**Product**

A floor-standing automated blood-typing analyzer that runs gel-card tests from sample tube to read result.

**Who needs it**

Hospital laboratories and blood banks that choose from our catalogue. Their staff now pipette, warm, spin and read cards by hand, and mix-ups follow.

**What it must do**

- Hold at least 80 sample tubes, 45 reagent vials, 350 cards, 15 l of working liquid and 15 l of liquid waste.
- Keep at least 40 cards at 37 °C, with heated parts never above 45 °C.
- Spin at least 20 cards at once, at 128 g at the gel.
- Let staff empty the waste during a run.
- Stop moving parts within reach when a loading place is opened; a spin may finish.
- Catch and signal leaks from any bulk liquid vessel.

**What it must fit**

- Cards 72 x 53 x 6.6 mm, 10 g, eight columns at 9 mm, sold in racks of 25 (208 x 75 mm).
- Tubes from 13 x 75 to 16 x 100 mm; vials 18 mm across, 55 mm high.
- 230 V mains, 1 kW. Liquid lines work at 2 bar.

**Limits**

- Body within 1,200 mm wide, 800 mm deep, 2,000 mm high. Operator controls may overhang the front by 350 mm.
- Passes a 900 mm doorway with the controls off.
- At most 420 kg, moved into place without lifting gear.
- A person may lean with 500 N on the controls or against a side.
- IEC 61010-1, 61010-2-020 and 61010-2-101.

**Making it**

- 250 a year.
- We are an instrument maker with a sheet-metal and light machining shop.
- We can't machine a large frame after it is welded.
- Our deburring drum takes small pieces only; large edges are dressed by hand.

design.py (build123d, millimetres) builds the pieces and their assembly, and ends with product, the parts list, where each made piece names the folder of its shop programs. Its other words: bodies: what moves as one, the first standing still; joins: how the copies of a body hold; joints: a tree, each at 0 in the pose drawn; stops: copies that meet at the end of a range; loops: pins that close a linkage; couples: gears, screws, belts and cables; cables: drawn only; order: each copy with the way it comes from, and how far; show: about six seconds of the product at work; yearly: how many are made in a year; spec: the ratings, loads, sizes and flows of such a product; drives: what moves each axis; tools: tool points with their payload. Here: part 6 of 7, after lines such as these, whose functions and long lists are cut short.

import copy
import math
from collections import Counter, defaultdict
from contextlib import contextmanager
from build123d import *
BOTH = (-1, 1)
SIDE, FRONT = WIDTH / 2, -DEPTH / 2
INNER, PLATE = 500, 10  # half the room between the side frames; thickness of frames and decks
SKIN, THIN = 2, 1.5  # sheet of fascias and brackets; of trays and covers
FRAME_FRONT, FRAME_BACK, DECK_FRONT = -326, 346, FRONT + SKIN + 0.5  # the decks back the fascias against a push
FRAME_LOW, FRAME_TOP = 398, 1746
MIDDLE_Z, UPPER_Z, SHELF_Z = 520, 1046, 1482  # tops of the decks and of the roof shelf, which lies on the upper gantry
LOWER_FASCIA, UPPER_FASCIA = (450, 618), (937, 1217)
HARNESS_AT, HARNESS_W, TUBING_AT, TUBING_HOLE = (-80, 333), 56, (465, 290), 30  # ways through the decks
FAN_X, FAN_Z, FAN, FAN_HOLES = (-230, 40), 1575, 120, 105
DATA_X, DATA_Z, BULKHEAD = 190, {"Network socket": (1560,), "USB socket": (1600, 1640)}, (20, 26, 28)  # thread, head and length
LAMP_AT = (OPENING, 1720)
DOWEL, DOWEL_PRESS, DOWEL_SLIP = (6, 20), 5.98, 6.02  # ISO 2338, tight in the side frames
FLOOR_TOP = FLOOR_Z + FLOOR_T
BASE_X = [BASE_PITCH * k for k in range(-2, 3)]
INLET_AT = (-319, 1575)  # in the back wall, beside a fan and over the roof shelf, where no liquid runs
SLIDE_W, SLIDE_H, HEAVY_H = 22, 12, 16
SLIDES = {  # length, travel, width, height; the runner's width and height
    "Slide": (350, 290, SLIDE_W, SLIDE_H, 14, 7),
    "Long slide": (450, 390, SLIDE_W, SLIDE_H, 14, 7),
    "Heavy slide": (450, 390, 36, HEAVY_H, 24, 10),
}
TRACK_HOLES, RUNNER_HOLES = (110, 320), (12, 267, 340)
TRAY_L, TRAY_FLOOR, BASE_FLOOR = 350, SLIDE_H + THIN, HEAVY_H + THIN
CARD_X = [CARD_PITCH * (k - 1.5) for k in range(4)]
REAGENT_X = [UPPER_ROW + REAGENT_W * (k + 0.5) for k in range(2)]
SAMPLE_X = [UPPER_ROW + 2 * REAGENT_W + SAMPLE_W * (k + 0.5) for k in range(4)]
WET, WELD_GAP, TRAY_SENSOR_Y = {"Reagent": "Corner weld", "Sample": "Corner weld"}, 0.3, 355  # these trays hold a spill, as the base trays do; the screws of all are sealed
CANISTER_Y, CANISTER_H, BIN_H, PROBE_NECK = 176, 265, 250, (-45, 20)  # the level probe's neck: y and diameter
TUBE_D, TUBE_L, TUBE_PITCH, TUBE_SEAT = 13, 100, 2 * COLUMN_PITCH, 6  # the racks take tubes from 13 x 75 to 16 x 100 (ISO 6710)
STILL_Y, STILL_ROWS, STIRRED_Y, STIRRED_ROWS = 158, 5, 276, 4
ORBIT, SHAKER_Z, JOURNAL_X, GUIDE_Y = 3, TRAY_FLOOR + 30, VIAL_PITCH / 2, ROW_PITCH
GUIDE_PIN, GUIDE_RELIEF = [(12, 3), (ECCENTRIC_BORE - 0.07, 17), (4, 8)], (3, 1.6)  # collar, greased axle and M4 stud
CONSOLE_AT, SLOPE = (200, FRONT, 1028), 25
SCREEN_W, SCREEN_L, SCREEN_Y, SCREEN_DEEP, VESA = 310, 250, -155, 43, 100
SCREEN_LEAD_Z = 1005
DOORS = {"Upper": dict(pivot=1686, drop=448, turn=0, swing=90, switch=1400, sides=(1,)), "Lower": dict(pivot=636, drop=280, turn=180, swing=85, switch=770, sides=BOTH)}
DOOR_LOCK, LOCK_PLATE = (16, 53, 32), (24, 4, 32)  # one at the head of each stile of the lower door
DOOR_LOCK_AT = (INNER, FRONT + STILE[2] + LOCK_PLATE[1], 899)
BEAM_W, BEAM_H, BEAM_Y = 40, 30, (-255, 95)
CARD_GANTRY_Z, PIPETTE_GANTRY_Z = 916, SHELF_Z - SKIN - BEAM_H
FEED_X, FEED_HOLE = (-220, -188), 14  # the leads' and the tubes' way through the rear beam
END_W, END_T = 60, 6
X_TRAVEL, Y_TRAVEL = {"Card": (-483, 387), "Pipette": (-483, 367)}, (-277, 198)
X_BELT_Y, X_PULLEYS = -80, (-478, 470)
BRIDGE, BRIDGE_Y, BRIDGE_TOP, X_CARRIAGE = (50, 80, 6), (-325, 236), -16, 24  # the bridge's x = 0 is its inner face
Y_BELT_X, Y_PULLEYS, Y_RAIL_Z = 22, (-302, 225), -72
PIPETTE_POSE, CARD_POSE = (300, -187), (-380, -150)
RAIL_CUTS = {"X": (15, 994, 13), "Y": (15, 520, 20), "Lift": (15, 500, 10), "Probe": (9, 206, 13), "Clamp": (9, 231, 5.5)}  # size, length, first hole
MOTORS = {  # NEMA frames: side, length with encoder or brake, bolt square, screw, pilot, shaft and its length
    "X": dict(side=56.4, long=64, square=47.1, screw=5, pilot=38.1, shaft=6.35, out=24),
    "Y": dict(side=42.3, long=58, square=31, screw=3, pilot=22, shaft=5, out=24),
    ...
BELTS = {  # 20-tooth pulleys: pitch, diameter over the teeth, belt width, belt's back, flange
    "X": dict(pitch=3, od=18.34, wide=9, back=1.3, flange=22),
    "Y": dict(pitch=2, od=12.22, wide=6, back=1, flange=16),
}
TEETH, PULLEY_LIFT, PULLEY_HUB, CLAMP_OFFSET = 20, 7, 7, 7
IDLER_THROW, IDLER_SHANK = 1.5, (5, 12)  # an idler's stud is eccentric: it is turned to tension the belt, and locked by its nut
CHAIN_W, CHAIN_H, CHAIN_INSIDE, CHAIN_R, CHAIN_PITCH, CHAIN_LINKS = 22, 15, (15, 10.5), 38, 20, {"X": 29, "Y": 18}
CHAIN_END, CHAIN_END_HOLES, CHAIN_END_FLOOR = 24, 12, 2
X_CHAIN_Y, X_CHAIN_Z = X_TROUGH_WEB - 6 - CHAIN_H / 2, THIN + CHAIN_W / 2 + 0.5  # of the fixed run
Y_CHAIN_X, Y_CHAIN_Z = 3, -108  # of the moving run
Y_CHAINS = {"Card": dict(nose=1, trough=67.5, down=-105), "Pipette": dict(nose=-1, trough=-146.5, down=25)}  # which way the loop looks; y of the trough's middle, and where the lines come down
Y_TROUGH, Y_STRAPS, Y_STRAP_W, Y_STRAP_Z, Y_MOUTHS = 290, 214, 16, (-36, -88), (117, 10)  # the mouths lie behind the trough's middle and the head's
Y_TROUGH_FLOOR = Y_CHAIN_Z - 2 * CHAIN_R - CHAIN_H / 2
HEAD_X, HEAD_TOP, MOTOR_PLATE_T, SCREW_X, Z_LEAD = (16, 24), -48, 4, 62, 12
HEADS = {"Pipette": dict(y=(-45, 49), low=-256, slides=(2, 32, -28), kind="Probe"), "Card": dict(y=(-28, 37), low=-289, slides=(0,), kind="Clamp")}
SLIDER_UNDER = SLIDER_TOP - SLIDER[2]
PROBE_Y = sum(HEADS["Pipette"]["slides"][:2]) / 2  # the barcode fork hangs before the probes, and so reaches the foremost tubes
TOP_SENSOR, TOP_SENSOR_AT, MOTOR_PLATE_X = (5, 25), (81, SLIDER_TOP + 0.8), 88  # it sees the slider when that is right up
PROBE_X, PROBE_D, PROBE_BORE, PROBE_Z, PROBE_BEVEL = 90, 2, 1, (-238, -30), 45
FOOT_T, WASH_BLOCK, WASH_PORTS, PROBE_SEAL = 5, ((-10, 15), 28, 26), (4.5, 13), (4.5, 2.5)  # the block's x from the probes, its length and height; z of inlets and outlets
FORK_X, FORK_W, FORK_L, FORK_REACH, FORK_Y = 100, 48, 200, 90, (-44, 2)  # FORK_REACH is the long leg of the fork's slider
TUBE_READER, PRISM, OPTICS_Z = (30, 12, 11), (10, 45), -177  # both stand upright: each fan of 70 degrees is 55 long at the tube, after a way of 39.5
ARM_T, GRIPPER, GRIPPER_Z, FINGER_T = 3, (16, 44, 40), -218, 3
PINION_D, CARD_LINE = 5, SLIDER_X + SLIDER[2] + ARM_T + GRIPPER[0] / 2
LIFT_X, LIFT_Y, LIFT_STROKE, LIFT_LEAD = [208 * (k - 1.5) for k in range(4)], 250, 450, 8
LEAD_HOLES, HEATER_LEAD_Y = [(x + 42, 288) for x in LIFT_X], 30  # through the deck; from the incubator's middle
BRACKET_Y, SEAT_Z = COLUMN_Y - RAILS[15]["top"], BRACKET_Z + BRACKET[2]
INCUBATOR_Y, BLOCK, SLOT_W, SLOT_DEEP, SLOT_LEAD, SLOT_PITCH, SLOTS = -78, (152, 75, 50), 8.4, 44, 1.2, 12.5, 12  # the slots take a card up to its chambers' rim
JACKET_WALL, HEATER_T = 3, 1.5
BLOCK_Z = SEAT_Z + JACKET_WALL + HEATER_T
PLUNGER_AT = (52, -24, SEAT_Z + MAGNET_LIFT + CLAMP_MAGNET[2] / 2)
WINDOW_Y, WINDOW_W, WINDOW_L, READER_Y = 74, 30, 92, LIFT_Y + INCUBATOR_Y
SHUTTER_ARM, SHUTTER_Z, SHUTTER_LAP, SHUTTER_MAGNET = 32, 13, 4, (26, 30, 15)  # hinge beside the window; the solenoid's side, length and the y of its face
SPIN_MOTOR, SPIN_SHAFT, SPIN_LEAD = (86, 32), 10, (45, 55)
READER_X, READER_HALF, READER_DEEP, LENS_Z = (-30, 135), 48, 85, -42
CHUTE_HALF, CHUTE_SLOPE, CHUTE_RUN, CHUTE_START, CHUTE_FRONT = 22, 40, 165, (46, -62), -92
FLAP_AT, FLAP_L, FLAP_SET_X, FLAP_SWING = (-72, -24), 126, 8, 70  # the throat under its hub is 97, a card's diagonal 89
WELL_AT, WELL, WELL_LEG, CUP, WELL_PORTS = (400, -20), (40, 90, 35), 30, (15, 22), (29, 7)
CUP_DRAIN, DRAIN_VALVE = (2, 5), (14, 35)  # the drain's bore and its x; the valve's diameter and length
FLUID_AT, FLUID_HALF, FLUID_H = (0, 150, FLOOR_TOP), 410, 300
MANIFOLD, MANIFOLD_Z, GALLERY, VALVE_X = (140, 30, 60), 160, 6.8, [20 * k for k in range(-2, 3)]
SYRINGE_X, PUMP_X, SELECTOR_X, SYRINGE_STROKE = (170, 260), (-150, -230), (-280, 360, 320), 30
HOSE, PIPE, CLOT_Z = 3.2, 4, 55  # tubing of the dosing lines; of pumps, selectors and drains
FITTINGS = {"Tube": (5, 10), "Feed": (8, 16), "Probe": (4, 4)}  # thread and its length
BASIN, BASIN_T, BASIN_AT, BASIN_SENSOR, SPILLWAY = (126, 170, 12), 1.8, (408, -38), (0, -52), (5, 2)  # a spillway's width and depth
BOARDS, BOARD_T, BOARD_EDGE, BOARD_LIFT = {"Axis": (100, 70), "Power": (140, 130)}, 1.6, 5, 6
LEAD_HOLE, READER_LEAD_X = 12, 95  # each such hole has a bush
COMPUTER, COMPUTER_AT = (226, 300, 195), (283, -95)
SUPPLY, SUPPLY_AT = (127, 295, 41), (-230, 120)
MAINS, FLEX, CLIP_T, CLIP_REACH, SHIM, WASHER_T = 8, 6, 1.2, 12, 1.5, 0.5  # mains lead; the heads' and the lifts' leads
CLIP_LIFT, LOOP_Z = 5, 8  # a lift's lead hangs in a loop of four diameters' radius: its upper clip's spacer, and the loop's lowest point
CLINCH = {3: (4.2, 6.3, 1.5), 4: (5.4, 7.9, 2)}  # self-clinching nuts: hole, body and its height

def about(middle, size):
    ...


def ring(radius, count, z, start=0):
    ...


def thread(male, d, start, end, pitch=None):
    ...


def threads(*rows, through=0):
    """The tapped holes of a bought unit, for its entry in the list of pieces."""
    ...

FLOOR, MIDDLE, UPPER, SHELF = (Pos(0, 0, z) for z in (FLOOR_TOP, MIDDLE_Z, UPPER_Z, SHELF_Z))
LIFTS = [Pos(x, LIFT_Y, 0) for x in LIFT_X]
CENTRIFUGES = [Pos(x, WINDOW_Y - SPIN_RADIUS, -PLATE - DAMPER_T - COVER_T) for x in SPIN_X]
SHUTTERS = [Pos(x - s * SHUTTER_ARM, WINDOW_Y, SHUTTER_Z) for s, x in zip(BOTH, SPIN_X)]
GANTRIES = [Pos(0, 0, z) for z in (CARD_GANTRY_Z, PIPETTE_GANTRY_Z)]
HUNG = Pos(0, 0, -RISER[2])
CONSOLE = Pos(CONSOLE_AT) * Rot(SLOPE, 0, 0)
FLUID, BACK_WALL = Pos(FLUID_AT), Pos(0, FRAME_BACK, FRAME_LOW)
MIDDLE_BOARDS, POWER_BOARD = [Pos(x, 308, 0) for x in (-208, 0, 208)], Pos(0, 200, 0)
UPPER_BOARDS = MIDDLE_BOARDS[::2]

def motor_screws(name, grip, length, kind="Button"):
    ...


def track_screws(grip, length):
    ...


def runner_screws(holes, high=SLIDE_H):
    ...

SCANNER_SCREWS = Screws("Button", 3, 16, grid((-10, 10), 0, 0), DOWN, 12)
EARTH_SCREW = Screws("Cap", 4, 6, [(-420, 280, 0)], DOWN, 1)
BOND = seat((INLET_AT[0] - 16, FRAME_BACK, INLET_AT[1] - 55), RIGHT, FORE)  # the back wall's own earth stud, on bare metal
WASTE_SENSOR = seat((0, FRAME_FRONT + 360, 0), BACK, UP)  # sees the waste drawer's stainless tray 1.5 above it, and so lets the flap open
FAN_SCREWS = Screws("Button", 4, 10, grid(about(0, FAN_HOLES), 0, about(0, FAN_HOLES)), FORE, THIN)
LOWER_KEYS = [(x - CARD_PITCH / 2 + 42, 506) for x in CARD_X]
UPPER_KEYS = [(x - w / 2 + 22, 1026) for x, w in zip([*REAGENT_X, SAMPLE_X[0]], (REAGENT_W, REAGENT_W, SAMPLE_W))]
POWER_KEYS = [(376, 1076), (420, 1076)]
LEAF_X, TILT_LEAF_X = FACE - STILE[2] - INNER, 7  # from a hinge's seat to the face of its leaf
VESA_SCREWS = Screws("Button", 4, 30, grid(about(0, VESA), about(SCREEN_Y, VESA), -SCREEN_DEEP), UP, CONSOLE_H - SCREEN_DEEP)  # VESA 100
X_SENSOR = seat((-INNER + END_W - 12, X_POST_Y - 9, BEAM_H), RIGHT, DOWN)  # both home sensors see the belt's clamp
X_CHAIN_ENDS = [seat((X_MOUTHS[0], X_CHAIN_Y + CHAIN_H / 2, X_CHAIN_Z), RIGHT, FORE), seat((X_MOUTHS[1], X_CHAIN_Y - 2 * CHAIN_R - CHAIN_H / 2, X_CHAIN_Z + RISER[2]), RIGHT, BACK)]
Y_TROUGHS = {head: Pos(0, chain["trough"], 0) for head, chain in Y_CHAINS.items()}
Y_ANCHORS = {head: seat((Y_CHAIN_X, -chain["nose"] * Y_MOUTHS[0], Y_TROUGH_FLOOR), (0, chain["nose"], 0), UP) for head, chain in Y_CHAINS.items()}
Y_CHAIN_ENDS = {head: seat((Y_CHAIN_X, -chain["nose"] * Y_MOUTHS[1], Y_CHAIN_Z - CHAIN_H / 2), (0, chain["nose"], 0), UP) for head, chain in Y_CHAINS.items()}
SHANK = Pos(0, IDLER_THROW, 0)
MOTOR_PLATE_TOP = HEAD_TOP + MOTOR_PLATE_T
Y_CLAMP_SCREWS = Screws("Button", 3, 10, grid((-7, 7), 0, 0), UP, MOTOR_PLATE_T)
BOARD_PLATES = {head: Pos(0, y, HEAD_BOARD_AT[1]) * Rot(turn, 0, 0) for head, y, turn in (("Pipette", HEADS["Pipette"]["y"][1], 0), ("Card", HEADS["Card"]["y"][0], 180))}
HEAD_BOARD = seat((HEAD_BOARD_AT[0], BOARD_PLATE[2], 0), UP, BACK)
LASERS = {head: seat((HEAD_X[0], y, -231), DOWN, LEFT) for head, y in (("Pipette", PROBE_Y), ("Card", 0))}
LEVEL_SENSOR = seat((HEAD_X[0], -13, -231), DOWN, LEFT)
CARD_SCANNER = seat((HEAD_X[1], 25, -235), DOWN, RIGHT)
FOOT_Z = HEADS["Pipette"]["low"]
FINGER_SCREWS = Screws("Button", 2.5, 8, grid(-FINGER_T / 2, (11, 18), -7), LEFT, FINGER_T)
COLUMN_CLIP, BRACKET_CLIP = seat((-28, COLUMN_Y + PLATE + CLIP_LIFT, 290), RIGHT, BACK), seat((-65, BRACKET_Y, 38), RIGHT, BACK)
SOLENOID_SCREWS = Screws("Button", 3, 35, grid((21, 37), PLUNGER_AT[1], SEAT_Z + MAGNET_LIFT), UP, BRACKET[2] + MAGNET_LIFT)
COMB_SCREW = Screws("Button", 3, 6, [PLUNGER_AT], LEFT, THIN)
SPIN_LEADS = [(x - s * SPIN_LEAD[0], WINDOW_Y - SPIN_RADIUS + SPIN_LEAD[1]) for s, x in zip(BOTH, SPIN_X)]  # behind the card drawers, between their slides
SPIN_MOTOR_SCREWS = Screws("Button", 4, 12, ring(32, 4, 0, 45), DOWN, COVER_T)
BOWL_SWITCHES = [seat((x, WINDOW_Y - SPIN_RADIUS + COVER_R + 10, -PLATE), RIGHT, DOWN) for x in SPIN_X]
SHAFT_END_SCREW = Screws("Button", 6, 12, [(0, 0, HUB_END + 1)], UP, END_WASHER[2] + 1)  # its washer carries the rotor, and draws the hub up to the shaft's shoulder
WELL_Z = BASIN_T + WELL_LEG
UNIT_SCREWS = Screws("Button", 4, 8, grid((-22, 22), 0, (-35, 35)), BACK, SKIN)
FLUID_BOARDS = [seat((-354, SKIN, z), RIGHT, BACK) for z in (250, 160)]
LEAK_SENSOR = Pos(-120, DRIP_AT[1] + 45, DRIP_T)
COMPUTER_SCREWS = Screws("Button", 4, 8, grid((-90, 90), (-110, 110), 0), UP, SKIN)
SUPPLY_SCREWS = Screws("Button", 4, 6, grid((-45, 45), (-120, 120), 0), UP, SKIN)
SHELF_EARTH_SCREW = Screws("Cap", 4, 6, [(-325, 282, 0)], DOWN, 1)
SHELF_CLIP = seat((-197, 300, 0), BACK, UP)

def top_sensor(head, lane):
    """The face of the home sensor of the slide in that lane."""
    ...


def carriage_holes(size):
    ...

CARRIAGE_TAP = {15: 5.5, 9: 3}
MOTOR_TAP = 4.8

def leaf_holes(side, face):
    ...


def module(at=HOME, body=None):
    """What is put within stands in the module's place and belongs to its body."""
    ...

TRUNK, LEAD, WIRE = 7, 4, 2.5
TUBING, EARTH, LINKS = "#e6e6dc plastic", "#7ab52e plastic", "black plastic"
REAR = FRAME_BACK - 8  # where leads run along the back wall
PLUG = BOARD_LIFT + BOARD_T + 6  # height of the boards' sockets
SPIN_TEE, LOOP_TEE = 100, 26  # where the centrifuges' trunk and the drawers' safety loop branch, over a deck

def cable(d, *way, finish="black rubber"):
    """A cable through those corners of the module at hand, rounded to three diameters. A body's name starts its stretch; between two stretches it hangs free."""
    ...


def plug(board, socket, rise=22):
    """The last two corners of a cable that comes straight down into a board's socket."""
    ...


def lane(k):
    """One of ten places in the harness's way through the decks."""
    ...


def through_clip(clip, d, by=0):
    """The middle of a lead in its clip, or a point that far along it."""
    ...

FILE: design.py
def lay_trunks():
    power, top = SHELF * POWER_BOARD, SHELF_Z + PLUG
    (left, right), fluid = [UPPER * place for place in UPPER_BOARDS], [FLUID * place for place in FLUID_BOARDS]
    terminals = SUPPLY_AT[1] + SUPPLY[1] / 2 - 10, SHELF_Z + 21
    down = lambda k, socket, rise: [*plug(power, socket, rise)[::-1], (lane(k)[0], 280, top + rise), (*lane(k), top + rise)]
    past_rail = lambda k: [(*lane(k), MIDDLE_Z - 22), (lane(k)[0], 288, FRAME_LOW + 46)]
    inlet, ports, earth = (INLET_AT[0], FRAME_BACK - 35), COMPUTER_AT[1] + COMPUTER[1] / 2 - 10, EARTH_SCREW.places[0].position
    high = through_clip(SHELF * SHELF_CLIP, MAINS)
    cable(MAINS, (*inlet, INLET_AT[1]), (inlet[0], 280, INLET_AT[1]), (-110, high.Y, top + 75), high + (42, 0, 0), high - (60, 0, 0), (high.X - 60, *terminals))
    tag = (SHELF * SHELF_EARTH_SCREW.places[0]).position + (14, 0, 2)
    cable(3, (SUPPLY_AT[0] - 42, *terminals), (SUPPLY_AT[0] - 42, tag.Y, terminals[1]), tag + (20, 0, 0), tag, finish=EARTH)
    level = INLET_AT[1] - 10
    cable(3, (*inlet, level), (inlet[0], 284, level), (lane(1)[0], 284, level), (*lane(1), level), (*lane(1), MIDDLE_Z - 22), (lane(1)[0], 296, FRAME_LOW + 46), (lane(1)[0], 296, 392),
          (-370, 296, 392), (-370, 296, FLOOR_TOP + 2), (earth.X + 14, earth.Y, FLOOR_TOP + 2), finish=EARTH)
    cable(3, (*inlet, INLET_AT[1] - 15), (inlet[0], 292, INLET_AT[1] - 15), *[(BOND * Pos(*p)).position for p in ((34, 0, 54), (34, 0, 2), (14, 0, 2))], finish=EARTH)
    for k, colour in enumerate(("red plastic", "black rubber")):
        x, end = SUPPLY_AT[0] + 25 + 10 * k, [p + (0, 3.6 - 7.2 * k, 0) for p in plug(power, "supply", 35)]
        cable(5, (x, *terminals), (x, 288 - 6 * k, terminals[1]), (-150 - 8 * k, 288 - 6 * k, terminals[1]), (-150 - 8 * k, end[0].Y, end[0].Z), *end, finish=colour)
    end = plug(fluid[0], "trunk in", 60)
    cable(TRUNK, *down(0, "trunk 0", 35), *past_rail(0), (lane(0)[0], 288, end[0].Z), (end[0].X, 288, end[0].Z), end[1])
    cable(TRUNK, *plug(fluid[0], "trunk on", 45)[::-1], *plug(fluid[1], "trunk in", 45))
    for k, socket, rise, board in zip((5, 8, 9), ("trunk 1", "trunk 2", "trunk 3"), (25, 45, 55), MIDDLE_BOARDS):
        cable(TRUNK, *down(k, socket, rise), (*lane(k), MIDDLE_Z + PLUG + 70), *plug(MIDDLE * board, "trunk in", 40))
    cable(TRUNK, *down(6, "trunk 5", 30), (*lane(6), MIDDLE_Z + SPIN_TEE))
    cable(LEAD, *down(2, "drawers", 50), (*lane(2), MIDDLE_Z + LOOP_TEE))
    cable(TRUNK, *down(4, "trunk 4", 65), (*lane(4), 1420), (-84, 334, 1360), (-84, 334, UPPER_Z + 22), (-84, 285, UPPER_Z + 22), (-170, 300, UPPER_Z + 60), *plug(left, "trunk in", 46))
    cable(TRUNK, *plug(left, "trunk on", 56)[::-1], (100, 300, UPPER_Z + PLUG + 56), *plug(right, "trunk in", 56))
    cable(5, *plug(power, "computer", 30)[::-1], (120, 200, top + 30), (120, 330, top), (200, 330, top), (200, ports, terminals[1]))
    cable(LEAD, *plug(power, "watch", 40)[::-1], (112, 142, top + 40), (112, 326, top + 6), (190, 326, top + 6), (190, ports, terminals[1]))
    for k, x in enumerate(FAN_X):
        end = plug(power, f"fan {k}", FAN_Z + 50 - top)
        cable(WIRE, (x + 50, 321, end[0].Z), (x + 50, end[0].Y, end[0].Z), *end)
    cable(WIRE, (LAMP_AT[0], FRONT + 16, LAMP_AT[1]), (LAMP_AT[0], 330, LAMP_AT[1]), (130, 330, LAMP_AT[1]), (130, 330, top + 12), (130, 135, top + 22), *plug(power, "lamp"))

    def to_power(k, socket):
        end = plug(power, socket, 20 + 4 * k)
        return [(476 + 4 * k, REAR, end[0].Z), (140 - 4 * k, REAR, end[0].Z), (140 - 4 * k, end[0].Y, end[0].Z), *end]

    for k, ((x, z), socket) in enumerate(zip(POWER_KEYS, ("stop key", "start key"))):
        cable(WIRE, (x, FRONT + 16, z), (x, -300 - 10 * k, z), (476 + 4 * k, -300 - 10 * k, UPPER_Z + 4), (476 + 4 * k, REAR, UPPER_Z + 4), *to_power(k, socket))
    high, low = (door["switch"] for door in DOORS.values())
    cable(WIRE, (INNER - 3, -301, high), (INNER - 3, REAR, high), (484, REAR, high + 40), *to_power(2, "upper door"))
    cable(WIRE, (INNER - 3, -301, low), (INNER - 3, TUBING_AT[1], low), (476, TUBING_AT[1], low + 60), (476, TUBING_AT[1], UPPER_Z + 40), (488, REAR - 5, UPPER_Z + 100), *to_power(3, "lower door"))
    tee, under = (476, TUBING_AT[1], low + 60), LOWER_FASCIA[1] + 42  # the lower door's other switch and both bowls' lie in series with that one
    cable(WIRE, (3 - INNER, -301, low), (3 - INNER, -284, low), (3 - INNER, -284, under), (3 - INNER, REAR + 4, under), (tee[0], REAR + 4, under), (tee[0], tee[1], under + 60), tee)
    for k, place in enumerate(BOWL_SWITCHES):
        x, y, z = (MIDDLE * place * Pos(0, -5.5, BOARD_LIFT + 4)).position
        cable(WIRE, (x, y, z), (x, 224 + 3 * k, z), (tee[0] - 30, 224 + 3 * k, z), (tee[0], tee[1], z - 10), tee)
    for k, z in enumerate(z for row in DATA_Z.values() for z in row):
        x = 290 + 20 * k
        cable(5, (DATA_X, FRAME_BACK + THIN - BULKHEAD[2], z), (DATA_X, 280, z), (x, 200, z), (x, 200, terminals[1]), (x, ports, terminals[1]))
    x, under = CONSOLE_AT[0], UPPER_Z - PLATE - 22
    screen = [(CONSOLE * Pos(0, y, -24)).position for y in (SCREEN_Y + SCREEN_L / 2 - 7, -30)]
    cable(6, "console", *screen, "cabinet", (x, FRONT - 2, SCREEN_LEAD_Z), (x, FRAME_FRONT, SCREEN_LEAD_Z), (x, -200, under), (x, lane(3)[1], under), (*lane(3), under),
          (*lane(3), top + 12), (lane(3)[0], 325, top + 12), (230, 322, top + 12), (230, ports, terminals[1]))
    x, y, eye = READER_LEAD_X + 2, READER_Y + 32, MIDDLE_Z + LENS_Z - PLATE
    cable(3, (READER_X[1] - 20, READER_Y + 14.5, eye), (READER_X[1] - 20, y, eye), (x, y, eye), (x, y + 23, eye), (68, y + 23, eye), (68, 298, eye), (lane(7)[0], 298, eye), (*lane(7), MIDDLE_Z - 22),
          (*lane(7), top + 4), (260, 314, top + 4), (260, ports, terminals[1]))
    cable(WIRE, (390, 300, SHELF_Z - 5), (420, 300, SHELF_Z - 5), (420, REAR, SHELF_Z - 30), (420, REAR, UPPER_Z + 36), *plug(right, "outputs"))
    cable(WIRE, (390, 312, UPPER_Z - 13), (420, 312, UPPER_Z - 13), (456, 297, UPPER_Z - 24), (456, 297, UPPER_Z + 36), *plug(right, "outputs"))


def to_loop(x, y, z):
    """From there on a deck, back between the middle lifts, to the drawers' safety loop."""
    return [(x, y, z), (x, 262, z), (x, 262, LOOP_TEE), (x, lane(2)[1], LOOP_TEE), (*lane(2), LOOP_TEE)]


def lay_middle_deck():
    left, centre, right = MIDDLE_BOARDS
    board_of = lambda x: right if x > 0 else left

    def behind(board, socket, y, rise):
        """Along the back of the lifts' columns, to a socket of that board."""
        end = plug(board, socket, rise)
        return [(end[0].X, y, end[0].Z), *end]

    def up_through(k, by, board, socket):
        x, y = LEAD_HOLES[k][0] + by[0], LEAD_HOLES[k][1] + by[1]
        return [(x, y, -60), (x, y, PLUG + 22), *[(x, 316, PLUG + 22), (LIFT_X[k] - 50, 316, PLUG + 22)] * (board.position.X < LIFT_X[k]), *plug(board, socket)]

    for k, x in enumerate(LIFT_X):
        name, socket, board = f"lift {k + 1}", 5.5 - PLATE - MOTORS["Lift"]["long"], board_of(x)
        cable(LEAD, (x, LIFT_Y + 19, socket), (x, 288, socket), (LEAD_HOLES[k][0] - 2.5, 288, socket), *up_through(k, (-2.5, -1), board, f"motor {k % 2}"))
        cable(WIRE, (x + 23, LIFT_Y + 29, 54), (x + 23, LIFT_Y + 29, 72), (x + 40, LIFT_Y + 29, 72), (x + 40, 320, 72), *behind(board, "inputs", 320, 58))
        feed = behind(board, "outputs", 324, 40)[::-1]
        fixed, moving = (through_clip(LIFTS[k] * clip, FLEX) for clip in (COLUMN_CLIP, BRACKET_CLIP))
        branch = Vector(moving.X, LIFT_Y - 14, SEAT_Z + 16)
        loop = [(fixed.X, fixed.Y, moving.Z), (fixed.X, fixed.Y, LOOP_Z), (moving.X, moving.Y, LOOP_Z)]
        cable(FLEX, *feed, (x + 8, 324, feed[-1][2]), (x + 8, fixed.Y, 150), (x + 8, fixed.Y, fixed.Z + 30), fixed + (0, 0, 30), fixed - (0, 0, 6),
              name, *loop, moving + (0, 0, 23), (branch.X, branch.Y, moving.Z + 23), branch)  # hangs in a loop between its two clips
        cable(WIRE, (x + 8, 324, feed[-1][2]), *behind(board, "analogue", 324, 40)[1:])
        with module(LIFTS[k], name):
            heater, start = INCUBATOR_Y + HEATER_LEAD_Y, branch - LIFTS[k].position
            cable(3, start, (start.X, start.Y, 3), (start.X, heater, 3), (0, heater, 3), (0, heater, BLOCK_Z - HEATER_T))
            cable(WIRE, start, (-20, PLUNGER_AT[1], PLUNGER_AT[2]), (PLUNGER_AT[0] - 38, *PLUNGER_AT[1:]))
    for k, x in enumerate(CARD_X):
        lock, by = FRAME_FRONT + TRAY_L + 20, math.copysign(202 + 12 * (k in (0, 3)), x)
        cable(WIRE, (x, lock, 20), (x, lock + 16, 20), (x, lock + 50, 3), (x, 134, 3), (by, 134, 3), (by, 250, 3), *plug(board_of(x), "outputs"))
        cable(WIRE, (x - 5, lock, 20), (x - 5, lock + 16, 20), (x - 5, lock + 50, 3), (x - 5, 129, 3), *to_loop(-6, 129, 3))
    for (x, y), centrifuge, shutter in zip(SPIN_LEADS, CENTRIFUGES, SHUTTERS):
        by, back, hub = math.copysign(194, x), shutter.position + (0, sum(SHUTTER_MAGNET[1:]), 0), centrifuge.position - (0, 0, 14)
        cable(LEAD, hub + (Vector(x, y, hub.Z) - hub).normalized() * SPIN_MOTOR[0] / 2, (x, y, hub.Z), (x, y, 16), (by, y + 28, 6), (by, 262, 6), (by, 276, 60), (by, lane(6)[1], SPIN_TEE), (*lane(6), SPIN_TEE))
        by = math.copysign(16, x)
        cable(WIRE, back, (back.X, 128, back.Z), (back.X, 142, 7), (by, 142, 7), (by, 250, 3), *plug(centre, "outputs"))
    x, y, z = CHUTE_HALF + MOTORS["Flap"]["long"] - 5.5, WINDOW_Y + FLAP_AT[0], FLAP_AT[1] - PLATE
    cable(LEAD, (x, y + 12, z), (x, y + 40, z), (x, y + 40, -110), (x, 280, -110), (LEAD_HOLES[1][0] + 2.5, 280, -110), *up_through(1, (2.5, -1), centre, "motor 0"))
    x, eye = READER_LEAD_X, LENS_Z - PLATE
    cable(WIRE, (READER_X[0] + 9.5, READER_Y + 36, eye + 18), (20, READER_Y + 36, eye + 18), (x - 2, READER_Y + 34, eye), (x - 2, READER_Y + 54, eye), (62, READER_Y + 54, eye), (62, 291, eye - 25),
          (LEAD_HOLES[1][0], 291, eye - 25), *up_through(1, (0, 3), centre, "outputs"))
    for s in BOTH:
        x, y, z = s * (INNER - 3), DOOR_LOCK_AT[1] + DOOR_LOCK[1] - 5, DOOR_LOCK_AT[2] - DOOR_LOCK[2] / 2 - MIDDLE_Z
        cable(WIRE, (x, y, z), (x, y, 134), (x, REAR, 134), (x, REAR, 76), *behind(centre, "outputs", REAR, 62))
    for k, (x, z) in enumerate(LOWER_KEYS):
        y, side = -315 + 4 * k, -440 - 4 * k
        cable(WIRE, (x, FRONT + 14.5, z - MIDDLE_Z), (x, y, -18), (side, y, -18), (side, 296 - 3 * k, -18), (-340, 296 - 3 * k, -80), (LEAD_HOLES[0][0], 296 - 3 * k, -80),
              *up_through(0, (2.5, 1.5 * k - 2.25), left, "inputs"))
    for k, (x, z) in enumerate(UPPER_KEYS):
        z, by = z - MIDDLE_Z, -14 + 4 * k
        cable(WIRE, (x, FRONT + 14.5, z), (x, 60 + 4 * k, z), (by, 60 + 4 * k, z), (by, REAR, z), (by, REAR, 200), (by + 76, REAR, 160), (by + 76, REAR, 86), *behind(right, "inputs", REAR, 72))

def lay_upper_deck():
    lock, (left, right), over = FRAME_FRONT + TRAY_L + 20, UPPER_BOARDS, SLIDE_H + 4  # the leads cross over the slides' rear ends
    for k, x in enumerate([*REAGENT_X, *SAMPLE_X]):
        board = left if x in REAGENT_X else right
        y, by = 84 - 4 * k, board.position.X - 12 + 4 * k
        cable(WIRE, (x, lock, 20), (x, y, over), (by, y, over), (by, 130, over), (by, 160, 3), (by, 240, 3), *plug(board, "outputs"))
        cable(WIRE, (x - 5, lock, 20), (x - 5, 58, over), *to_loop(0, 58, over)[:2], (-50, 300, over), (-50, 334, over), (*lane(2), LOOP_TEE))
    for k, x in enumerate(REAGENT_X):
        motor, z, y, by = (x + JOURNAL_X - ORBIT, FRAME_FRONT + STIRRED_Y + 19), SHAKER_Z - SKIN - MOTORS["Shaker"]["long"] + 5.5, 112 - 6 * k, left.position.X + 4 + 6 * k
        cable(LEAD, f"reagent drawer {k + 1}", (*motor, z), (motor[0], 6, z), (x - 30, 12, 56), (x - 30, 34, 56), "cabinet", (x - 30, y - 16, over), (x - 30, y, over), (by, y, over), (by, 240, 8), (by, 275, 40),
              *plug(left, f"motor {k}", 26))
    rim = BASIN[2] + 5
    to_board = lambda k, x, socket: [(x, 60, rim), (x, 80, 4), (x, 280 - 4 * k, 4), (300, 280 - 4 * k, 4), (265, 280 - 4 * k, 36), *plug(right, socket)]
    cable(WIRE, (WELL_AT[0] + 10, WELL_AT[1], WELL_Z - 12), (WELL_AT[0] + 36, WELL_AT[1], WELL_Z - 12), *to_board(0, WELL_AT[0] + 36, "outputs"))
    for k, y in enumerate(about(WELL_AT[1], TUBE_PITCH), 1):
        x, z = WELL_AT[0] + 36 + 4 * k, WELL_Z + WELL_PORTS[1] - DRAIN_VALVE[0] / 2
        cable(WIRE, (x, y, z), (x, y, rim), *to_board(k, x, "outputs"))
    x, y, z = (Pos(*BASIN_AT) * Pos(*BASIN_SENSOR, BASIN_T + 12)).position
    cable(WIRE, (x, y, z), (x, y, z + 10), (WELL_AT[0] + 32, y, z + 10), *to_board(3, WELL_AT[0] + 32, "inputs"))


FEED_Z, BESIDE = BEAM_H / 2, -BRIDGE[2] - BOARD_LIFT  # of the holes in the rear beam; x of the lines that are tied to a bridge's side


def chain_way(axis, fixed, moving, body):
    """The middle line of a drag chain from the mouth of one end bracket to the other's, round its loop, which moves half as far as the carriage."""
    start, end = (place * Pos(0, 0, CHAIN_H / 2) for place in (fixed, moving))
    along, ahead = start.x_axis.direction, (end.position - start.position).dot(start.x_axis.direction)
    across, half = (end.position - start.position - along * ahead).normalized(), CHAIN_R * math.tan(math.pi / 8)
    middle = start.position + along * (CHAIN_LINKS[axis] * CHAIN_PITCH - math.pi * CHAIN_R + ahead) / 2 + across * CHAIN_R
    loop = [middle + along * a + across * b for a, b in ((half, -CHAIN_R), (CHAIN_R, -half), (CHAIN_R, half), (half, CHAIN_R), (-5, CHAIN_R))]
    return [start.position, *loop, body, end.position + along * 5, end.position]


def chains(head, pose):
    """The ways of a gantry's two drag chains, and of the lines from one to the other, down the bridge's side."""
    bridge, carriage = Pos(pose[0], 0, 0) * HUNG, Pos(*pose, 0) * HUNG
    along_x = chain_way("X", X_CHAIN_ENDS[0], bridge * X_CHAIN_ENDS[1], f"{head.lower()} X")
    along_y = chain_way("Y", bridge * Y_TROUGHS[head] * Y_ANCHORS[head], carriage * Y_CHAIN_ENDS[head], f"{head.lower()} Y")
    down, low = Y_CHAINS[head]["down"], Y_TROUGH_FLOOR + CHAIN_H / 2
    between = [*off_x_chain(), (BESIDE, down, -8), (BESIDE, down, low + 50), (Y_CHAIN_X, down, low + 25), (Y_CHAIN_X, down, low)]
    return along_x, shifted(bridge, between), along_y


def off_x_chain():
    """Out of the X chain's end on the bridge, and down before the trough's edge."""
    _, y, z = (X_CHAIN_ENDS[1] * Pos(0, 0, CHAIN_H / 2)).position
    return [(BESIDE + 10, y, z), (BESIDE, -46, z), (BESIDE, -46, -8)]


def shifted(place, way):
    return [item if isinstance(item, str) else (place * Pos(item)).position for item in way]


def through_beam(x):
    """Through that hole of the rear beam, into the X trough."""
    return [(x, BEAM_Y[1] + BEAM_W, FEED_Z), (x, X_CHAIN_Y, FEED_Z), (x + 40, X_CHAIN_Y, X_CHAIN_Z)]


def lay_gantry(head, board, pose):
    """From that board on the deck under it."""
    bridge, carriage, deck_z = Pos(pose[0], 0, 0) * HUNG, Pos(*pose, 0) * HUNG, board.position.Z
    feed = [(-70, 296, deck_z + 56), (-68, 314, deck_z + 150), (-68, 314, FEED_Z), (FEED_X[0], 314, FEED_Z)]  # and forward between the two left lifts
    if head == "Pipette":  # up the duct
        feed = [(100, 270, deck_z + 50), (-42, 270, deck_z + 12), (-42, 334, deck_z + 12), (-42, 334, 5), (-42, 260, 5), (FEED_X[0], 190, FEED_Z)]
    along_x, between, along_y = chains(head, pose)
    cable(CHAIN_H, *along_x, finish=LINKS)
    cable(CHAIN_H, f"{head.lower()} X", *along_y, finish=LINKS)
    end, back = plug(BOARD_PLATES[head] * HEAD_BOARD, "trunk in", 14), Y_CHAINS[head]["nose"] * -(Y_MOUTHS[1] + CHAIN_END + 22)
    to_board = [(Y_CHAIN_X, back, Y_CHAIN_Z), (HEAD_X[1], end[0].Y, Y_CHAIN_Z - 20), (HEAD_X[1], end[0].Y, end[0].Z), *end]
    cable(FLEX, *plug(board, "trunk on", 40)[::-1], *feed, *through_beam(FEED_X[0]), *along_x, *between, *along_y, *shifted(carriage, to_board))
    socket = BEAM_H + END_T + MOTORS["X"]["long"] - 5.5
    for name, y in (("motor 2", 330), ("encoders", 324)):
        end = plug(board, name, 86)
        cable(LEAD, (X_PULLEYS[1], X_BELT_Y + 26, socket), (X_PULLEYS[1], 0, socket), (492, 60, socket), (492, y, socket), (492, y, end[0].Z), (end[0].X + 40, y, end[0].Z), *end)
    sensor, top = X_SENSOR.position + (12, 0, -3), X_CHAIN_Y + 6
    cable(WIRE, sensor, (-425, sensor.Y, sensor.Z), (-425, top, sensor.Z), (FEED_X[0] - 30, top, sensor.Z), (FEED_X[0], top, FEED_Z), *feed[::-1], *plug(board, "inputs", 40))
    socket = BRIDGE_TOP + MOTORS["Y"]["long"] - 5.5
    motor = [(BESIDE, -283, -8), (BESIDE, -283, socket), (BESIDE, Y_PULLEYS[0], socket), (Y_BELT_X - 19, Y_PULLEYS[0], socket)]
    sensor = [(BESIDE, BRIDGE_Y[1] + 4, -8), (38, BRIDGE_Y[1] + 4, -26), (38, Y_TRAVEL[1] + 12, -26)]
    for d, name, way in ((LEAD, "motor 3", motor), (WIRE, "inputs", sensor)):
        cable(d, *plug(board, name, 40)[::-1], *feed, *through_beam(FEED_X[0]), *along_x, *shifted(bridge, [*off_x_chain(), *way]))
    with module(carriage, f"{head.lower()} Y"):
        lay_head(head)


def lay_head(head):
    board, (front, rear) = BOARD_PLATES[head] * HEAD_BOARD, HEADS[head]["y"]
    side, edge, low = plug(board, "inputs", 14)[0].Y, front - 8 if head == "Card" else rear + 8, Y_TROUGH_FLOOR - 16

    def into(name, x):
        """Up or down at that x beside the board, and into its socket."""
        end = plug(board, name, 14)
        return [(x, side, end[0].Z), *end]

    socket, sensor_top = MOTOR_PLATE_TOP + MOTORS["Probe"]["long"] - 5.5, TOP_SENSOR_AT[1] + TOP_SENSOR[1]
    for k, y in enumerate(HEADS[head]["slides"]):
        out, (sensor_x, sensor_y, _) = (MOTOR_PLATE_X + 16 if head == "Card" else 114 + 4 * k), top_sensor(head, y)
        cable(3, (SCREW_X + 12, y, socket), (out, y, socket), (out, side, socket), *into(f"motor {k}", out))
        cable(WIRE, (sensor_x, sensor_y, sensor_top), (sensor_x, sensor_y, socket - 4), (out, sensor_y, socket - 4), (out, side, socket - 4), *into("inputs", out))
    for unit in (LASERS[head], LEVEL_SENSOR)[:1 + (head == "Pipette")]:
        face = (unit * Pos(-5, 0, SCANNER_SCREWS.grip)).position
        cable(WIRE, face, face - (8, 0, 0), (face.X - 8, edge, low), (HEAD_X[1], side, low), *into("analogue", HEAD_X[1]))
    if head == "Card":
        x, y = HEAD_X[1] + 6, CARD_SCANNER.position.Y
        cable(WIRE, (x, y, -220), (x, y, low), (x, rear + 7, low), (8, rear + 7, low), (8, edge, low), (HEAD_X[1], side, low), *into("inputs", HEAD_X[1]))
        cable(3, *into("outputs", 76)[::-1], (76, side, -200), (76, -20, -200), (76, -20, -170), "card clamp", (CARD_LINE, -18, -110), (CARD_LINE, -18, GRIPPER_Z + GRIPPER[2]))
        return
    face = (LEVEL_SENSOR * Pos(5, 0, SCANNER_SCREWS.grip)).position
    for k, y in enumerate(about(PROBE_Y, TUBE_PITCH)):
        z = -200 - 4 * k
        cable(WIRE, face, face - (8, 0, 0), (face.X - 8, edge, face.Z), (HEAD_X[1], edge, z), (110, edge, z), (110, y, z + 30), (110, y, -50), f"probe {k + 1}", (PROBE_X + 10, y, -36), (PROBE_X + 1, y, -36))
    (inner, outer), y, reader = about(FORK_X, FORK_W - 14), FORK_Y[0] + TUBE_READER[1] / 2, SLIDER_UNDER + OPTICS_Z + TUBE_READER[0] / 2
    cable(WIRE, *into("inputs", 40)[::-1], (40, side, -190), (outer, side, -190), (outer, 12, -190), (outer, 12, -150), "barcode carrier", (outer, -10, -90), (outer, -10, -110), (outer, y, -130), (outer, y, reader))
    cable(WIRE, "barcode carrier", (outer, y, reader), (outer, y, -130), (inner, y, -130), (inner, y, reader))


def lay_fluids():
    face, level, over = FLUID_AT[1] + SKIN, FLOOR_TOP + MANIFOLD_Z, FLOOR_TOP + 318
    boards, front = [FLUID * place for place in FLUID_BOARDS], face + PLUG + 24
    to_board = lambda k, socket, z: [(-270, front, z), *plug(boards[k], socket, 24)]
    tops = [(PUMP_X[0], 20, 42, 0, "outputs"), (PUMP_X[1], 20, 42, 1, "outputs"), *[(x, 60, 10, 0, "outputs") for x in VALVE_X], (MANIFOLD[0] / 2 + 25, 15, 13.5, 0, "analogue")]
    tops += [*[(x, 45, 64, 0, f"motor {k}") for k, x in enumerate(SYRINGE_X)], *[(x, 104, 59, 0, "outputs") for x in SYRINGE_X], *[(x, 15, 55, 1, "outputs") for x in SELECTOR_X]]
    for k, (x, y, z, board, socket) in enumerate(tops):
        high = level + 64 + 5 * k
        cable(3, (x, face + y, level + z), (x, face + y, high), *to_board(board, socket, high))
    for x in SYRINGE_X:
        z = FLOOR_TOP + CLOT_Z
        cable(WIRE, (x, face + SCANNER_SCREWS.grip, z), (x, front, z), (x - 45, front, z), (x - 45, front, level + 74), *to_board(0, "analogue", level + 74))
    sensor = (FLOOR * WASTE_SENSOR).position + (0, 12, BOARD_LIFT + 4)
    cable(WIRE, sensor, (0, face - 12, sensor.Z), (0, face - 12, over - 8), (0, front, over - 8), *to_board(1, "inputs", over - 8))
    sensor = (FLUID * LEAK_SENSOR).position + (0, 0, 12)
    cable(WIRE, sensor, (sensor.X, sensor.Y, level + 60), *to_board(1, "inputs", level + 60))
    selector = lambda k, s, under: [(SELECTOR_X[k] + 10 * s, face + 15, level - z) for z in (37, under)]
    pump = lambda k, s, under: [(PUMP_X[k] + 14 * s, face + 20, level - z) for z in (56, under)]
    outlet = lambda valve: [(VALVE_X[valve], face + 15, level - z) for z in (40, 62 + 6 * valve)]

    def across(start, end, y):
        """From one port down, along that y under the units, and up into another."""
        z = start[1][2]
        return [*start, (start[1][0], y, z), (end[1][0], y, z), (*end[1][:2], z), end[0]]

    def riser(k, z):
        """Up the right rear corner, through both decks."""
        x, y, _ = ring(7.5, 9, 0)[k]
        x, y = x + TUBING_AT[0] - 2, y + TUBING_AT[1]
        return [(x - 24, y - 6, level - 62 - 6 * k), (x - 24, y - 6, FRAME_LOW + 50), (x, y, MIDDLE_Z - 20), (x, y, z)]

    def to_head(k):
        """By the pipettor's chains: the first two tubes to the probes, the next two from the wash block's outlets, and the last to its inlets."""
        along_x, between, along_y = chains("Pipette", PIPETTE_POSE)
        y, rear = about(PROBE_Y, TUBE_PITCH)[k % 2], 64 + 3 * k
        end = [(106, rear, -186), (106, y, -150), (106, y, -30), f"probe {k + 1}", (PROBE_X, y, PROBE_Z[1] + 4), (PROBE_X, y, PROBE_Z[1])] if k < 2 else to_wash(y, WASH_PORTS[k < 4], rear)
        on_head = [(Y_CHAIN_X, rear, Y_CHAIN_Z), (HEAD_X[1] - 2, rear, Y_CHAIN_Z - 20), (HEAD_X[1] - 2, rear, end[0][2]), *end]
        way = [(440, 140 + 4 * k, FEED_Z), (FEED_X[1], 140 + 4 * k, FEED_Z), *through_beam(FEED_X[1])[1:], *along_x, *between, *along_y, *shifted(pipette_head, on_head)]
        return [*riser(k, PIPETTE_GANTRY_Z + FEED_Z), *shifted(GANTRIES[1], way)]

    def to_wash(y, port, rear):
        x, z = PROBE_X + WASH_BLOCK[0][1] + 10, FOOT_Z + port
        return [(x + 10, rear, z), (x + 10, y, z), (x, y, z)]

    pipette_head = Pos(*PIPETTE_POSE, 0) * HUNG
    cable(PIPE, *across(selector(0, 0, 110), pump(0, -1, 110), face + 50), finish=TUBING)
    cable(PIPE, *pump(0, 1, 80), (-100, face + 15, level - 80), (-100, face + 15, level + 4), (-MANIFOLD[0] / 2 - 10, face + 15, level + 4), finish=TUBING)
    cable(HOSE, *outlet(0), (VALVE_X[0], 284, level - 74), *to_head(4), finish=TUBING)
    cable(HOSE, "pipette Y", *shifted(GANTRIES[1] * pipette_head, to_wash(PROBE_Y + TUBE_PITCH / 2, WASH_PORTS[0], 44)), finish=TUBING)
    for k, x in enumerate(SYRINGE_X):
        head, clot = (face + 104, level + 44), (face + 6, FLOOR_TOP + CLOT_Z)
        cable(HOSE, *outlet(3), (VALVE_X[3], head[0], level - 84), (x - 40, head[0], level - 84), (x - 40, *head), (x - 15, *head), finish=TUBING)
        cable(HOSE, (x + 15, *head), (x + 38, *head), (x + 38, head[0], clot[1]), (x + 38, *clot), (x + 15, *clot), finish=TUBING)
        cable(HOSE, (x - 15, *clot), (x - 34, *clot), (x - 34, 276, clot[1]), *to_head(k), finish=TUBING)
    cable(HOSE, *outlet(4), (VALVE_X[4], face + 50, level - 110), (PUMP_X[0] - 30, face + 50, level - 110), finish=TUBING)
    for k in (2, 3):  # the two outlets' tubes meet only at the selector
        cable(HOSE, *selector(1, -1, 62 + 6 * k), (SELECTOR_X[1] - 10, 272, level - 62 - 6 * k), *to_head(k), finish=TUBING)
    cable(PIPE, *across(selector(1, 0, 118), pump(1, -1, 118), face + 64), finish=TUBING)
    cable(PIPE, *across(pump(1, 1, 124), selector(2, 0, 124), face + 72), finish=TUBING)
    for k, y in enumerate(about(WELL_AT[1], TUBE_PITCH)):
        (inlet, drain), half = (UPPER_Z + WELL_Z + z for z in WELL_PORTS), WELL[0] / 2
        cable(HOSE, *outlet(1 + k), (VALVE_X[1 + k], 290, level - 92 - 6 * k), *riser(5 + k, inlet), (430, 110, inlet), (350 + 5 * k, 90, inlet), (350 + 5 * k, y, inlet), (WELL_AT[0] - half - 10, y, inlet), finish=TUBING)
        cable(PIPE, *selector(1, 1, 104 + 6 * k), (SELECTOR_X[1] + 10, 276, level - 104 - 6 * k), *riser(7 + k, drain), (478 - 6 * k, y, drain), (WELL_AT[0] + half + DRAIN_VALVE[1], y, drain), finish=TUBING)
    for k, x in enumerate(BASE_X):
        if x:  # wash and rinse liquid on the left, waste on the right
            lid, name, (end, _) = FLOOR_TOP + BASE_FLOOR + CANISTER_H, f"base drawer {k + 1}", selector(0, 2 * k - 1, 0) if x < 0 else selector(2, 2 * k - 7, 0)
            coil = lambda x: [(x, 80, over), (x, 80, 200), "cabinet", (x, 106, 130), (x, 135, 130), (x, 135, over)]
            cap, probe = FRAME_FRONT + CANISTER_Y - 95, FRAME_FRONT + CANISTER_Y + PROBE_NECK[0]
            cable(PIPE, name, (x, cap, lid + 21), (x, cap, over), *coil(x), (x, 280, over), (x, 280, 124 - 6 * k), (end[0], 250, 124 - 6 * k), (*end[:2], 124 - 6 * k), end, finish=TUBING)
            cable(WIRE, name, (x - 7, probe, lid + 12), (x - 7, probe, over), *coil(x - 7), (x - 7, front, over), *to_board(1, "analogue", over - 14))
            leak = FRAME_FRONT + TRAY_SENSOR_Y
            cable(WIRE, name, (x - 11, leak - 3, FLOOR_TOP + BASE_FLOOR + 12), (x - 11, leak - 3, over), *coil(x - 11), (x - 11, front, over), *to_board(1, "inputs", over - 8))


lay_trunks()
lay_fluids()
with module(MIDDLE):
    lay_middle_deck()
with module(UPPER):
    lay_upper_deck()
with module(GANTRIES[0]):
    lay_gantry("Card", GANTRIES[0].inverse() * MIDDLE * MIDDLE_BOARDS[1], CARD_POSE)
with module(GANTRIES[1]):
    lay_gantry("Pipette", GANTRIES[1].inverse() * UPPER * UPPER_BOARDS[1], PIPETTE_POSE)

# ---------------------------------------------------------------- list of pieces

GREY, WHITE, BLUE, NAVY, BLACK = "#c9c9c5", "#f4f4f2", "#1257c4", "#16307f", "#17181c"
STEEL, SHEET, STAINLESS = "mild steel S235", "steel DC01", "stainless steel 304"
ALU, ALU_SHEET, ALU_PROFILE, ACETAL = "aluminium 6061-T6", "aluminium 5052-H32", "aluminium 6063-T6", "acetal (POM)"
MADE = [
    (STEEL, "dark grey paint", "Chassis floor, Chassis post, Chassis side rail, Chassis cross rail, Chassis sill, Corner plate"),
    ("ABS", f"{GREY} plastic", "Corner cover, Base front, Card front, Reagent front, Sample front"),
    ("ABS", f"{NAVY} plastic", "Castor hood"),
    ("ABS", f"{BLACK} plastic", "Sample rack, Incubator jacket"),
    (SHEET, f"{GREY} paint", "Left base cover, Right base cover, Base back, Roof, Lower fascia, Upper fascia, Shelf, Electronics cover, Cable duct, Card tray, Reagent tray, Sample tray, Reagent brace, Sample brace"),
    (SHEET, f"{NAVY} paint", "Back wall"),
    (SHEET, f"{BLACK} paint", "Table, Table guard, Head cover, Reader housing, Chain trough"),
    (STAINLESS, "stainless steel", "Base tray, Base tray side, Base brace, Fluid panel, Chute, Chute cheek, Shaker saddle, Card comb, Finger, Probe, Guide pin"),
    (ALU_SHEET, f"{GREY} paint", "Console shell, Console bottom"),
    (ALU_SHEET, f"{WHITE} paint", "Lower key strip, Upper key strip"),
    (ALU_SHEET, "aluminium", "Centrifuge bowl, Board hood"),
    (ALU_SHEET, f"{BLACK} anodised aluminium", "Fork leg"),
    (ALU_PROFILE, f"{GREY} paint", "Upper stile, Lower stile, Door rail, Door pull"),
    (ALU_PROFILE, f"{WHITE} paint", "Door handle"),
    (ALU_PROFILE, f"{BLUE} paint", "Table front"),
    (ALU_PROFILE, f"{NAVY} paint", "Console nose"),
    (ALU, "#4d86e8 anodised aluminium", "Side frame"),
    (ALU, "#1420b4 anodised aluminium", "Bridge"),
    (ALU_SHEET, "#1420b4 anodised aluminium", "Y trough"),
    (SHEET, "zinc steel", "Slider, Front slider, Barcode slider, Sensor flag"),
    (ALU, f"{BLACK} anodised aluminium", "Pipette head plate, Card head plate, Pipette motor plate, Card motor plate, Board plate, Chain carrier, Clamp arm, Lift column, Lift bracket, Left table hanger, Right table hanger"),
    (ALU, "anodised aluminium", "Middle deck, Deck rib, Upper deck, Tie bar, Console arm, Console bracket, Cross beam, Motor end plate, Idler end plate, Belt post, Riser, Chain post, Incubator block, Centrifuge cover, Rotor, Rotor keeper, Rotor hub"),
    ("brass C360", "brass", "Eccentric"),
    ("acrylic", "#1048e8 clear plastic", "Lower side panel, Upper side panel"),
    ("acrylic", "#14509c clear plastic", "Lower window, Upper window"),
    ("acrylic", "clear", "Manifold"),
    (ACETAL, f"{BLACK} plastic", "Head foot, Card holder"),
    (ACETAL, f"{WHITE} plastic", "Still holder, Stirred holder, Wash block, Dilution well"),
    ("PP", f"{WHITE} plastic", "Drip tray, Well basin"),
    ("PA12", f"{WHITE} plastic", "Waste flap"),
    ("PA12", f"{BLACK} plastic", "Shutter, Card seat"),
    ("FR4", "green plastic", "Axis board, Power board"),
]
PIECES = {name: {"folder": name.lower().replace(" ", "_"), "material": material, "finish": finish} for material, finish, names in MADE for name in names.split(", ")}
PIECES.update({f"Nut M{d}": {"bought": f"ISO4032 M{d}"} for d in (4, 5, 8)})
PIECES.update({f"Clinch nut M{d}": {"bought": f"CLINCH M{d}"} for d in CLINCH})
PIECES["Washer M3"] = {"bought": "ISO7089 M3"}
PIECES.update({f"Bearing {ring_name} ring": {"bought": "BEARING 6802"} for ring_name in ("inner", "outer")})
PIECES["Dowel"] = {"bought": f"ISO2338 {DOWEL[0]}x{DOWEL[1]}"}
PIECES["Guide pin"]["threads"] = [thread(True, GUIDE_PIN[2][0], (0, 0, 0), (0, 0, -GUIDE_PIN[2][1]))]


def bought(piece, sold_as, material, finish, grams, tapped=(), **more):
    PIECES[piece] = {"bought": sold_as, "material": material, "finish": finish, "grams": grams, **({"threads": list(tapped)} if tapped else {}), **more}


def stepper(piece, shaft, name, sold_as, grams, shaft_grams):
    holes = [] if name == "X" else threads(motor_screws(name, 0, 0), through=MOTOR_TAP)
    bought(piece, sold_as, "laminated steel", "black paint", grams, holes)
    bought(shaft, sold_as, "stainless steel 303", "ground steel", shaft_grams)


def fitting_thread(name):
    d, length = FITTINGS[name]
    return [thread(True, d, (0, 0, 0), (0, 0, -length))]


for cut, (rail_size, rail_length, _) in RAIL_CUTS.items():
    guide = f"miniature profile rail {rail_size} with carriage, cut to {rail_length}"
    bought(f"{cut} rail", guide, "bearing steel", "ground steel", round(rail_length * {15: 1.02, 9: 0.38}[rail_size]))
    bought(f"{cut} carriage", guide, "bearing steel", "ground steel", {15: 59, 9: 16}[rail_size], threads(carriage_holes(rail_size), through=CARRIAGE_TAP[rail_size]))
stepper("X motor", "X motor shaft", "X", "stepper motor NEMA 23 with encoder, 24 V 2 A, 1.2 N m", 750, 8)
stepper("Y motor", "Y motor shaft", "Y", "stepper motor NEMA 17 with encoder, 24 V 1.7 A, 0.55 N m", 400, 5)
stepper("Shaker motor", "Shaker shaft", "Shaker", "flat stepper motor NEMA 17 with indexed encoder, 24 V 1 A, 0.14 N m", 155, 4.5)
stepper("Flap motor", "Flap shaft", "Flap", "stepper motor NEMA 11 across a self-locking worm gear 30 : 1, with indexed encoder on the output shaft, 24 V 0.7 A, 0.25 N m", 200, 4.5)
LIFT_SET = "lead screw stepper NEMA 17 with brake, encoder and thrust bearings, 24 V 2 A, 0.8 N m, Tr8 x 8, 540 long"
stepper("Lift motor", "Lift screw", "Lift", LIFT_SET, 680, 180)
bought("Lift nut", LIFT_SET, "brass", "brass", 12)
for cut in ("Probe", "Clamp"):
    slide_set = f"lead screw stepper NEMA 11, {MOTORS[cut]['long']} long with its encoder, 24 V 1 A, 0.08 N m, screw 6 x {Z_LEAD}, {MOTORS[cut]['out']} long, preloaded nut of 7 mN m drag"
    stepper(f"{cut} motor", f"{cut} screw", cut, slide_set, 150, 42)
    bought(f"{cut} nut", slide_set, "acetal", "black plastic", 1.4)
for axis_name, form, pulleys, wheel_grams, belt_grams in (("X", "HTD 3M", X_PULLEYS, 12, 42), ("Y", "GT2", Y_PULLEYS, 5, 9)):
    belt_sizes = BELTS[axis_name]
    belt_length = 2 * (pulleys[1] - pulleys[0]) + TEETH * belt_sizes["pitch"]
    bought(f"{axis_name} pulley", f"toothed pulley {form}, {TEETH} teeth, for a D shaft of {MOTORS[axis_name]['shaft']}", "aluminium", "aluminium", wheel_grams,
           [thread(False, 3, (MOTORS[axis_name]["shaft"] / 2, 0, PULLEY_HUB / 2), (belt_sizes["flange"] / 2, 0, PULLEY_HUB / 2))])
    idler_set = f"toothed idler {form} with sealed ball bearings on an eccentric stud M5"
    bought(f"{axis_name} idler", idler_set, "aluminium", "aluminium", wheel_grams / 2)
    bought(f"{axis_name} idler stud", idler_set, "steel", "zinc steel", 8, [thread(True, IDLER_SHANK[0], SHANK.position, (0, IDLER_THROW, -IDLER_SHANK[1]))])
    bought(f"{axis_name} belt", f"toothed belt {form}, {belt_sizes['wide']} wide, cut to {belt_length}", "rubber", "black rubber", belt_grams, flexible=True)
    bought(f"{axis_name} belt clamp", f"slotted steel belt clamp {form}", "steel", "zinc steel", 32, threads(Y_CLAMP_SCREWS) if axis_name == "Y" else ())
for slide_name, (slide_length, slide_travel, slide_w, slide_h, _, runner_h) in SLIDES.items():
    slide_set = f"three-part telescopic ball rail {slide_w} x {slide_h}, {slide_length} long, opens {slide_travel}, with hold-in detent" + " and a lever that lets the drawer come off" * (slide_h == HEAVY_H)
    track_weight, runner_weight = (2.2, 1.6) if slide_h == HEAVY_H else (1, 0.7)  # grams a mm
    bought(f"{slide_name} track", slide_set, "steel", "zinc steel", round(track_weight * slide_length), threads(track_screws(0, 0), through=slide_h - runner_h - 0.1))
    bought(f"{slide_name} runner", slide_set, "steel", "zinc steel", round(runner_weight * slide_length), threads(runner_screws(RUNNER_HOLES, slide_h), through=runner_h))
GRIPPER_SET = "parallel gripper with motor, rack and pinion, closed by a spring, 24 V 0.3 A, 5 N"
bought("Gripper", GRIPPER_SET, "aluminium", "black anodised aluminium", 85)
bought("Gripper pinion", GRIPPER_SET, "steel", "ground steel", 2)
bought("Gripper jaw", GRIPPER_SET, "steel", "ground steel", 9, threads(FINGER_SCREWS, through=5.5))
MAGNET_SET = "solenoid actuator with return spring, 24 V 6 W, 15 N"
bought("Clamp magnet", MAGNET_SET, "steel", "zinc steel", 80, threads(SOLENOID_SCREWS, through=MOTOR_TAP))
bought("Clamp plunger", MAGNET_SET, "steel", "zinc steel", 8, threads(COMB_SCREW))
SPIN_SET = "flat brushless servo motor with driver and indexed encoder, 24 V 3 A, 0.4 N m, 1.2 at peak, 1200 rpm"
bought("Centrifuge motor", SPIN_SET, "steel", "black paint", 850, threads(SPIN_MOTOR_SCREWS))
bought("Centrifuge shaft", SPIN_SET, "steel", "ground steel", 30, threads(SHAFT_END_SCREW))
VIBRATOR_SET = "flanged vibration motor, 24 V 4 W, 2000 rpm"
bought("Vibration motor", VIBRATOR_SET, "steel", "zinc steel", 36)
bought("Vibration mass", VIBRATOR_SET, "brass", "brass", 28)
SYRINGE_SET = "syringe pump with stepper motor and a 3/2 solenoid valve head of 3 W, 500 microlitres, 30 mm stroke, 24 V 0.8 A"
bought("Syringe pump", SYRINGE_SET, "aluminium", "black paint", 1100, threads(UNIT_SCREWS))
bought("Syringe plunger", SYRINGE_SET, "stainless steel 316", "stainless steel", 20)
HINGE_SET = "friction pivot hinge with end stops, adjustable from 2 to 8 N m"  # set to 5.5 on the upper door, and to 2.5 on the lower
TILT_SET = "steel one-way friction pivot hinge 7 N m with end stops, free when lifted, barrel 18, pin 12, 3 kN across"
bought("Hinge barrel", HINGE_SET, "zinc", "black paint", 55)
bought("Console hinge barrel", TILT_SET, "steel", "black paint", 62)
for hand, hand_side in (("Left", -1), ("Right", 1)):
    for leaf_name, leaf_set, leaf_x, leaf_grams in (("hinge", HINGE_SET, LEAF_X, 58), ("console", TILT_SET, TILT_LEAF_X, 82)):
        bought(f"{hand} {leaf_name} leaf", leaf_set, "steel", "zinc steel", leaf_grams, threads(leaf_holes(hand_side, leaf_x), through=6))
SCREEN_SET = "panel touchscreen 14 inch, 24 V 20 W, VESA 100"
bought("Touchscreen", SCREEN_SET, "steel", "black plastic", 3000, threads(VESA_SCREWS))
bought("Touchscreen glass", SCREEN_SET, "glass", "#dcdce8 plastic", 150)
bought("Computer", "fanless box computer 24 V 60 W", "aluminium", f"{GREY} paint", 7500, threads(COMPUTER_SCREWS))
bought("Power supply", "enclosed supply 100 to 240 V to 24 V, 1000 W", "aluminium", "aluminium", 1950, threads(SUPPLY_SCREWS))
bought("Fan", "case fan 120, 24 V 3 W", "PBT", "black plastic", 140, threads(FAN_SCREWS))
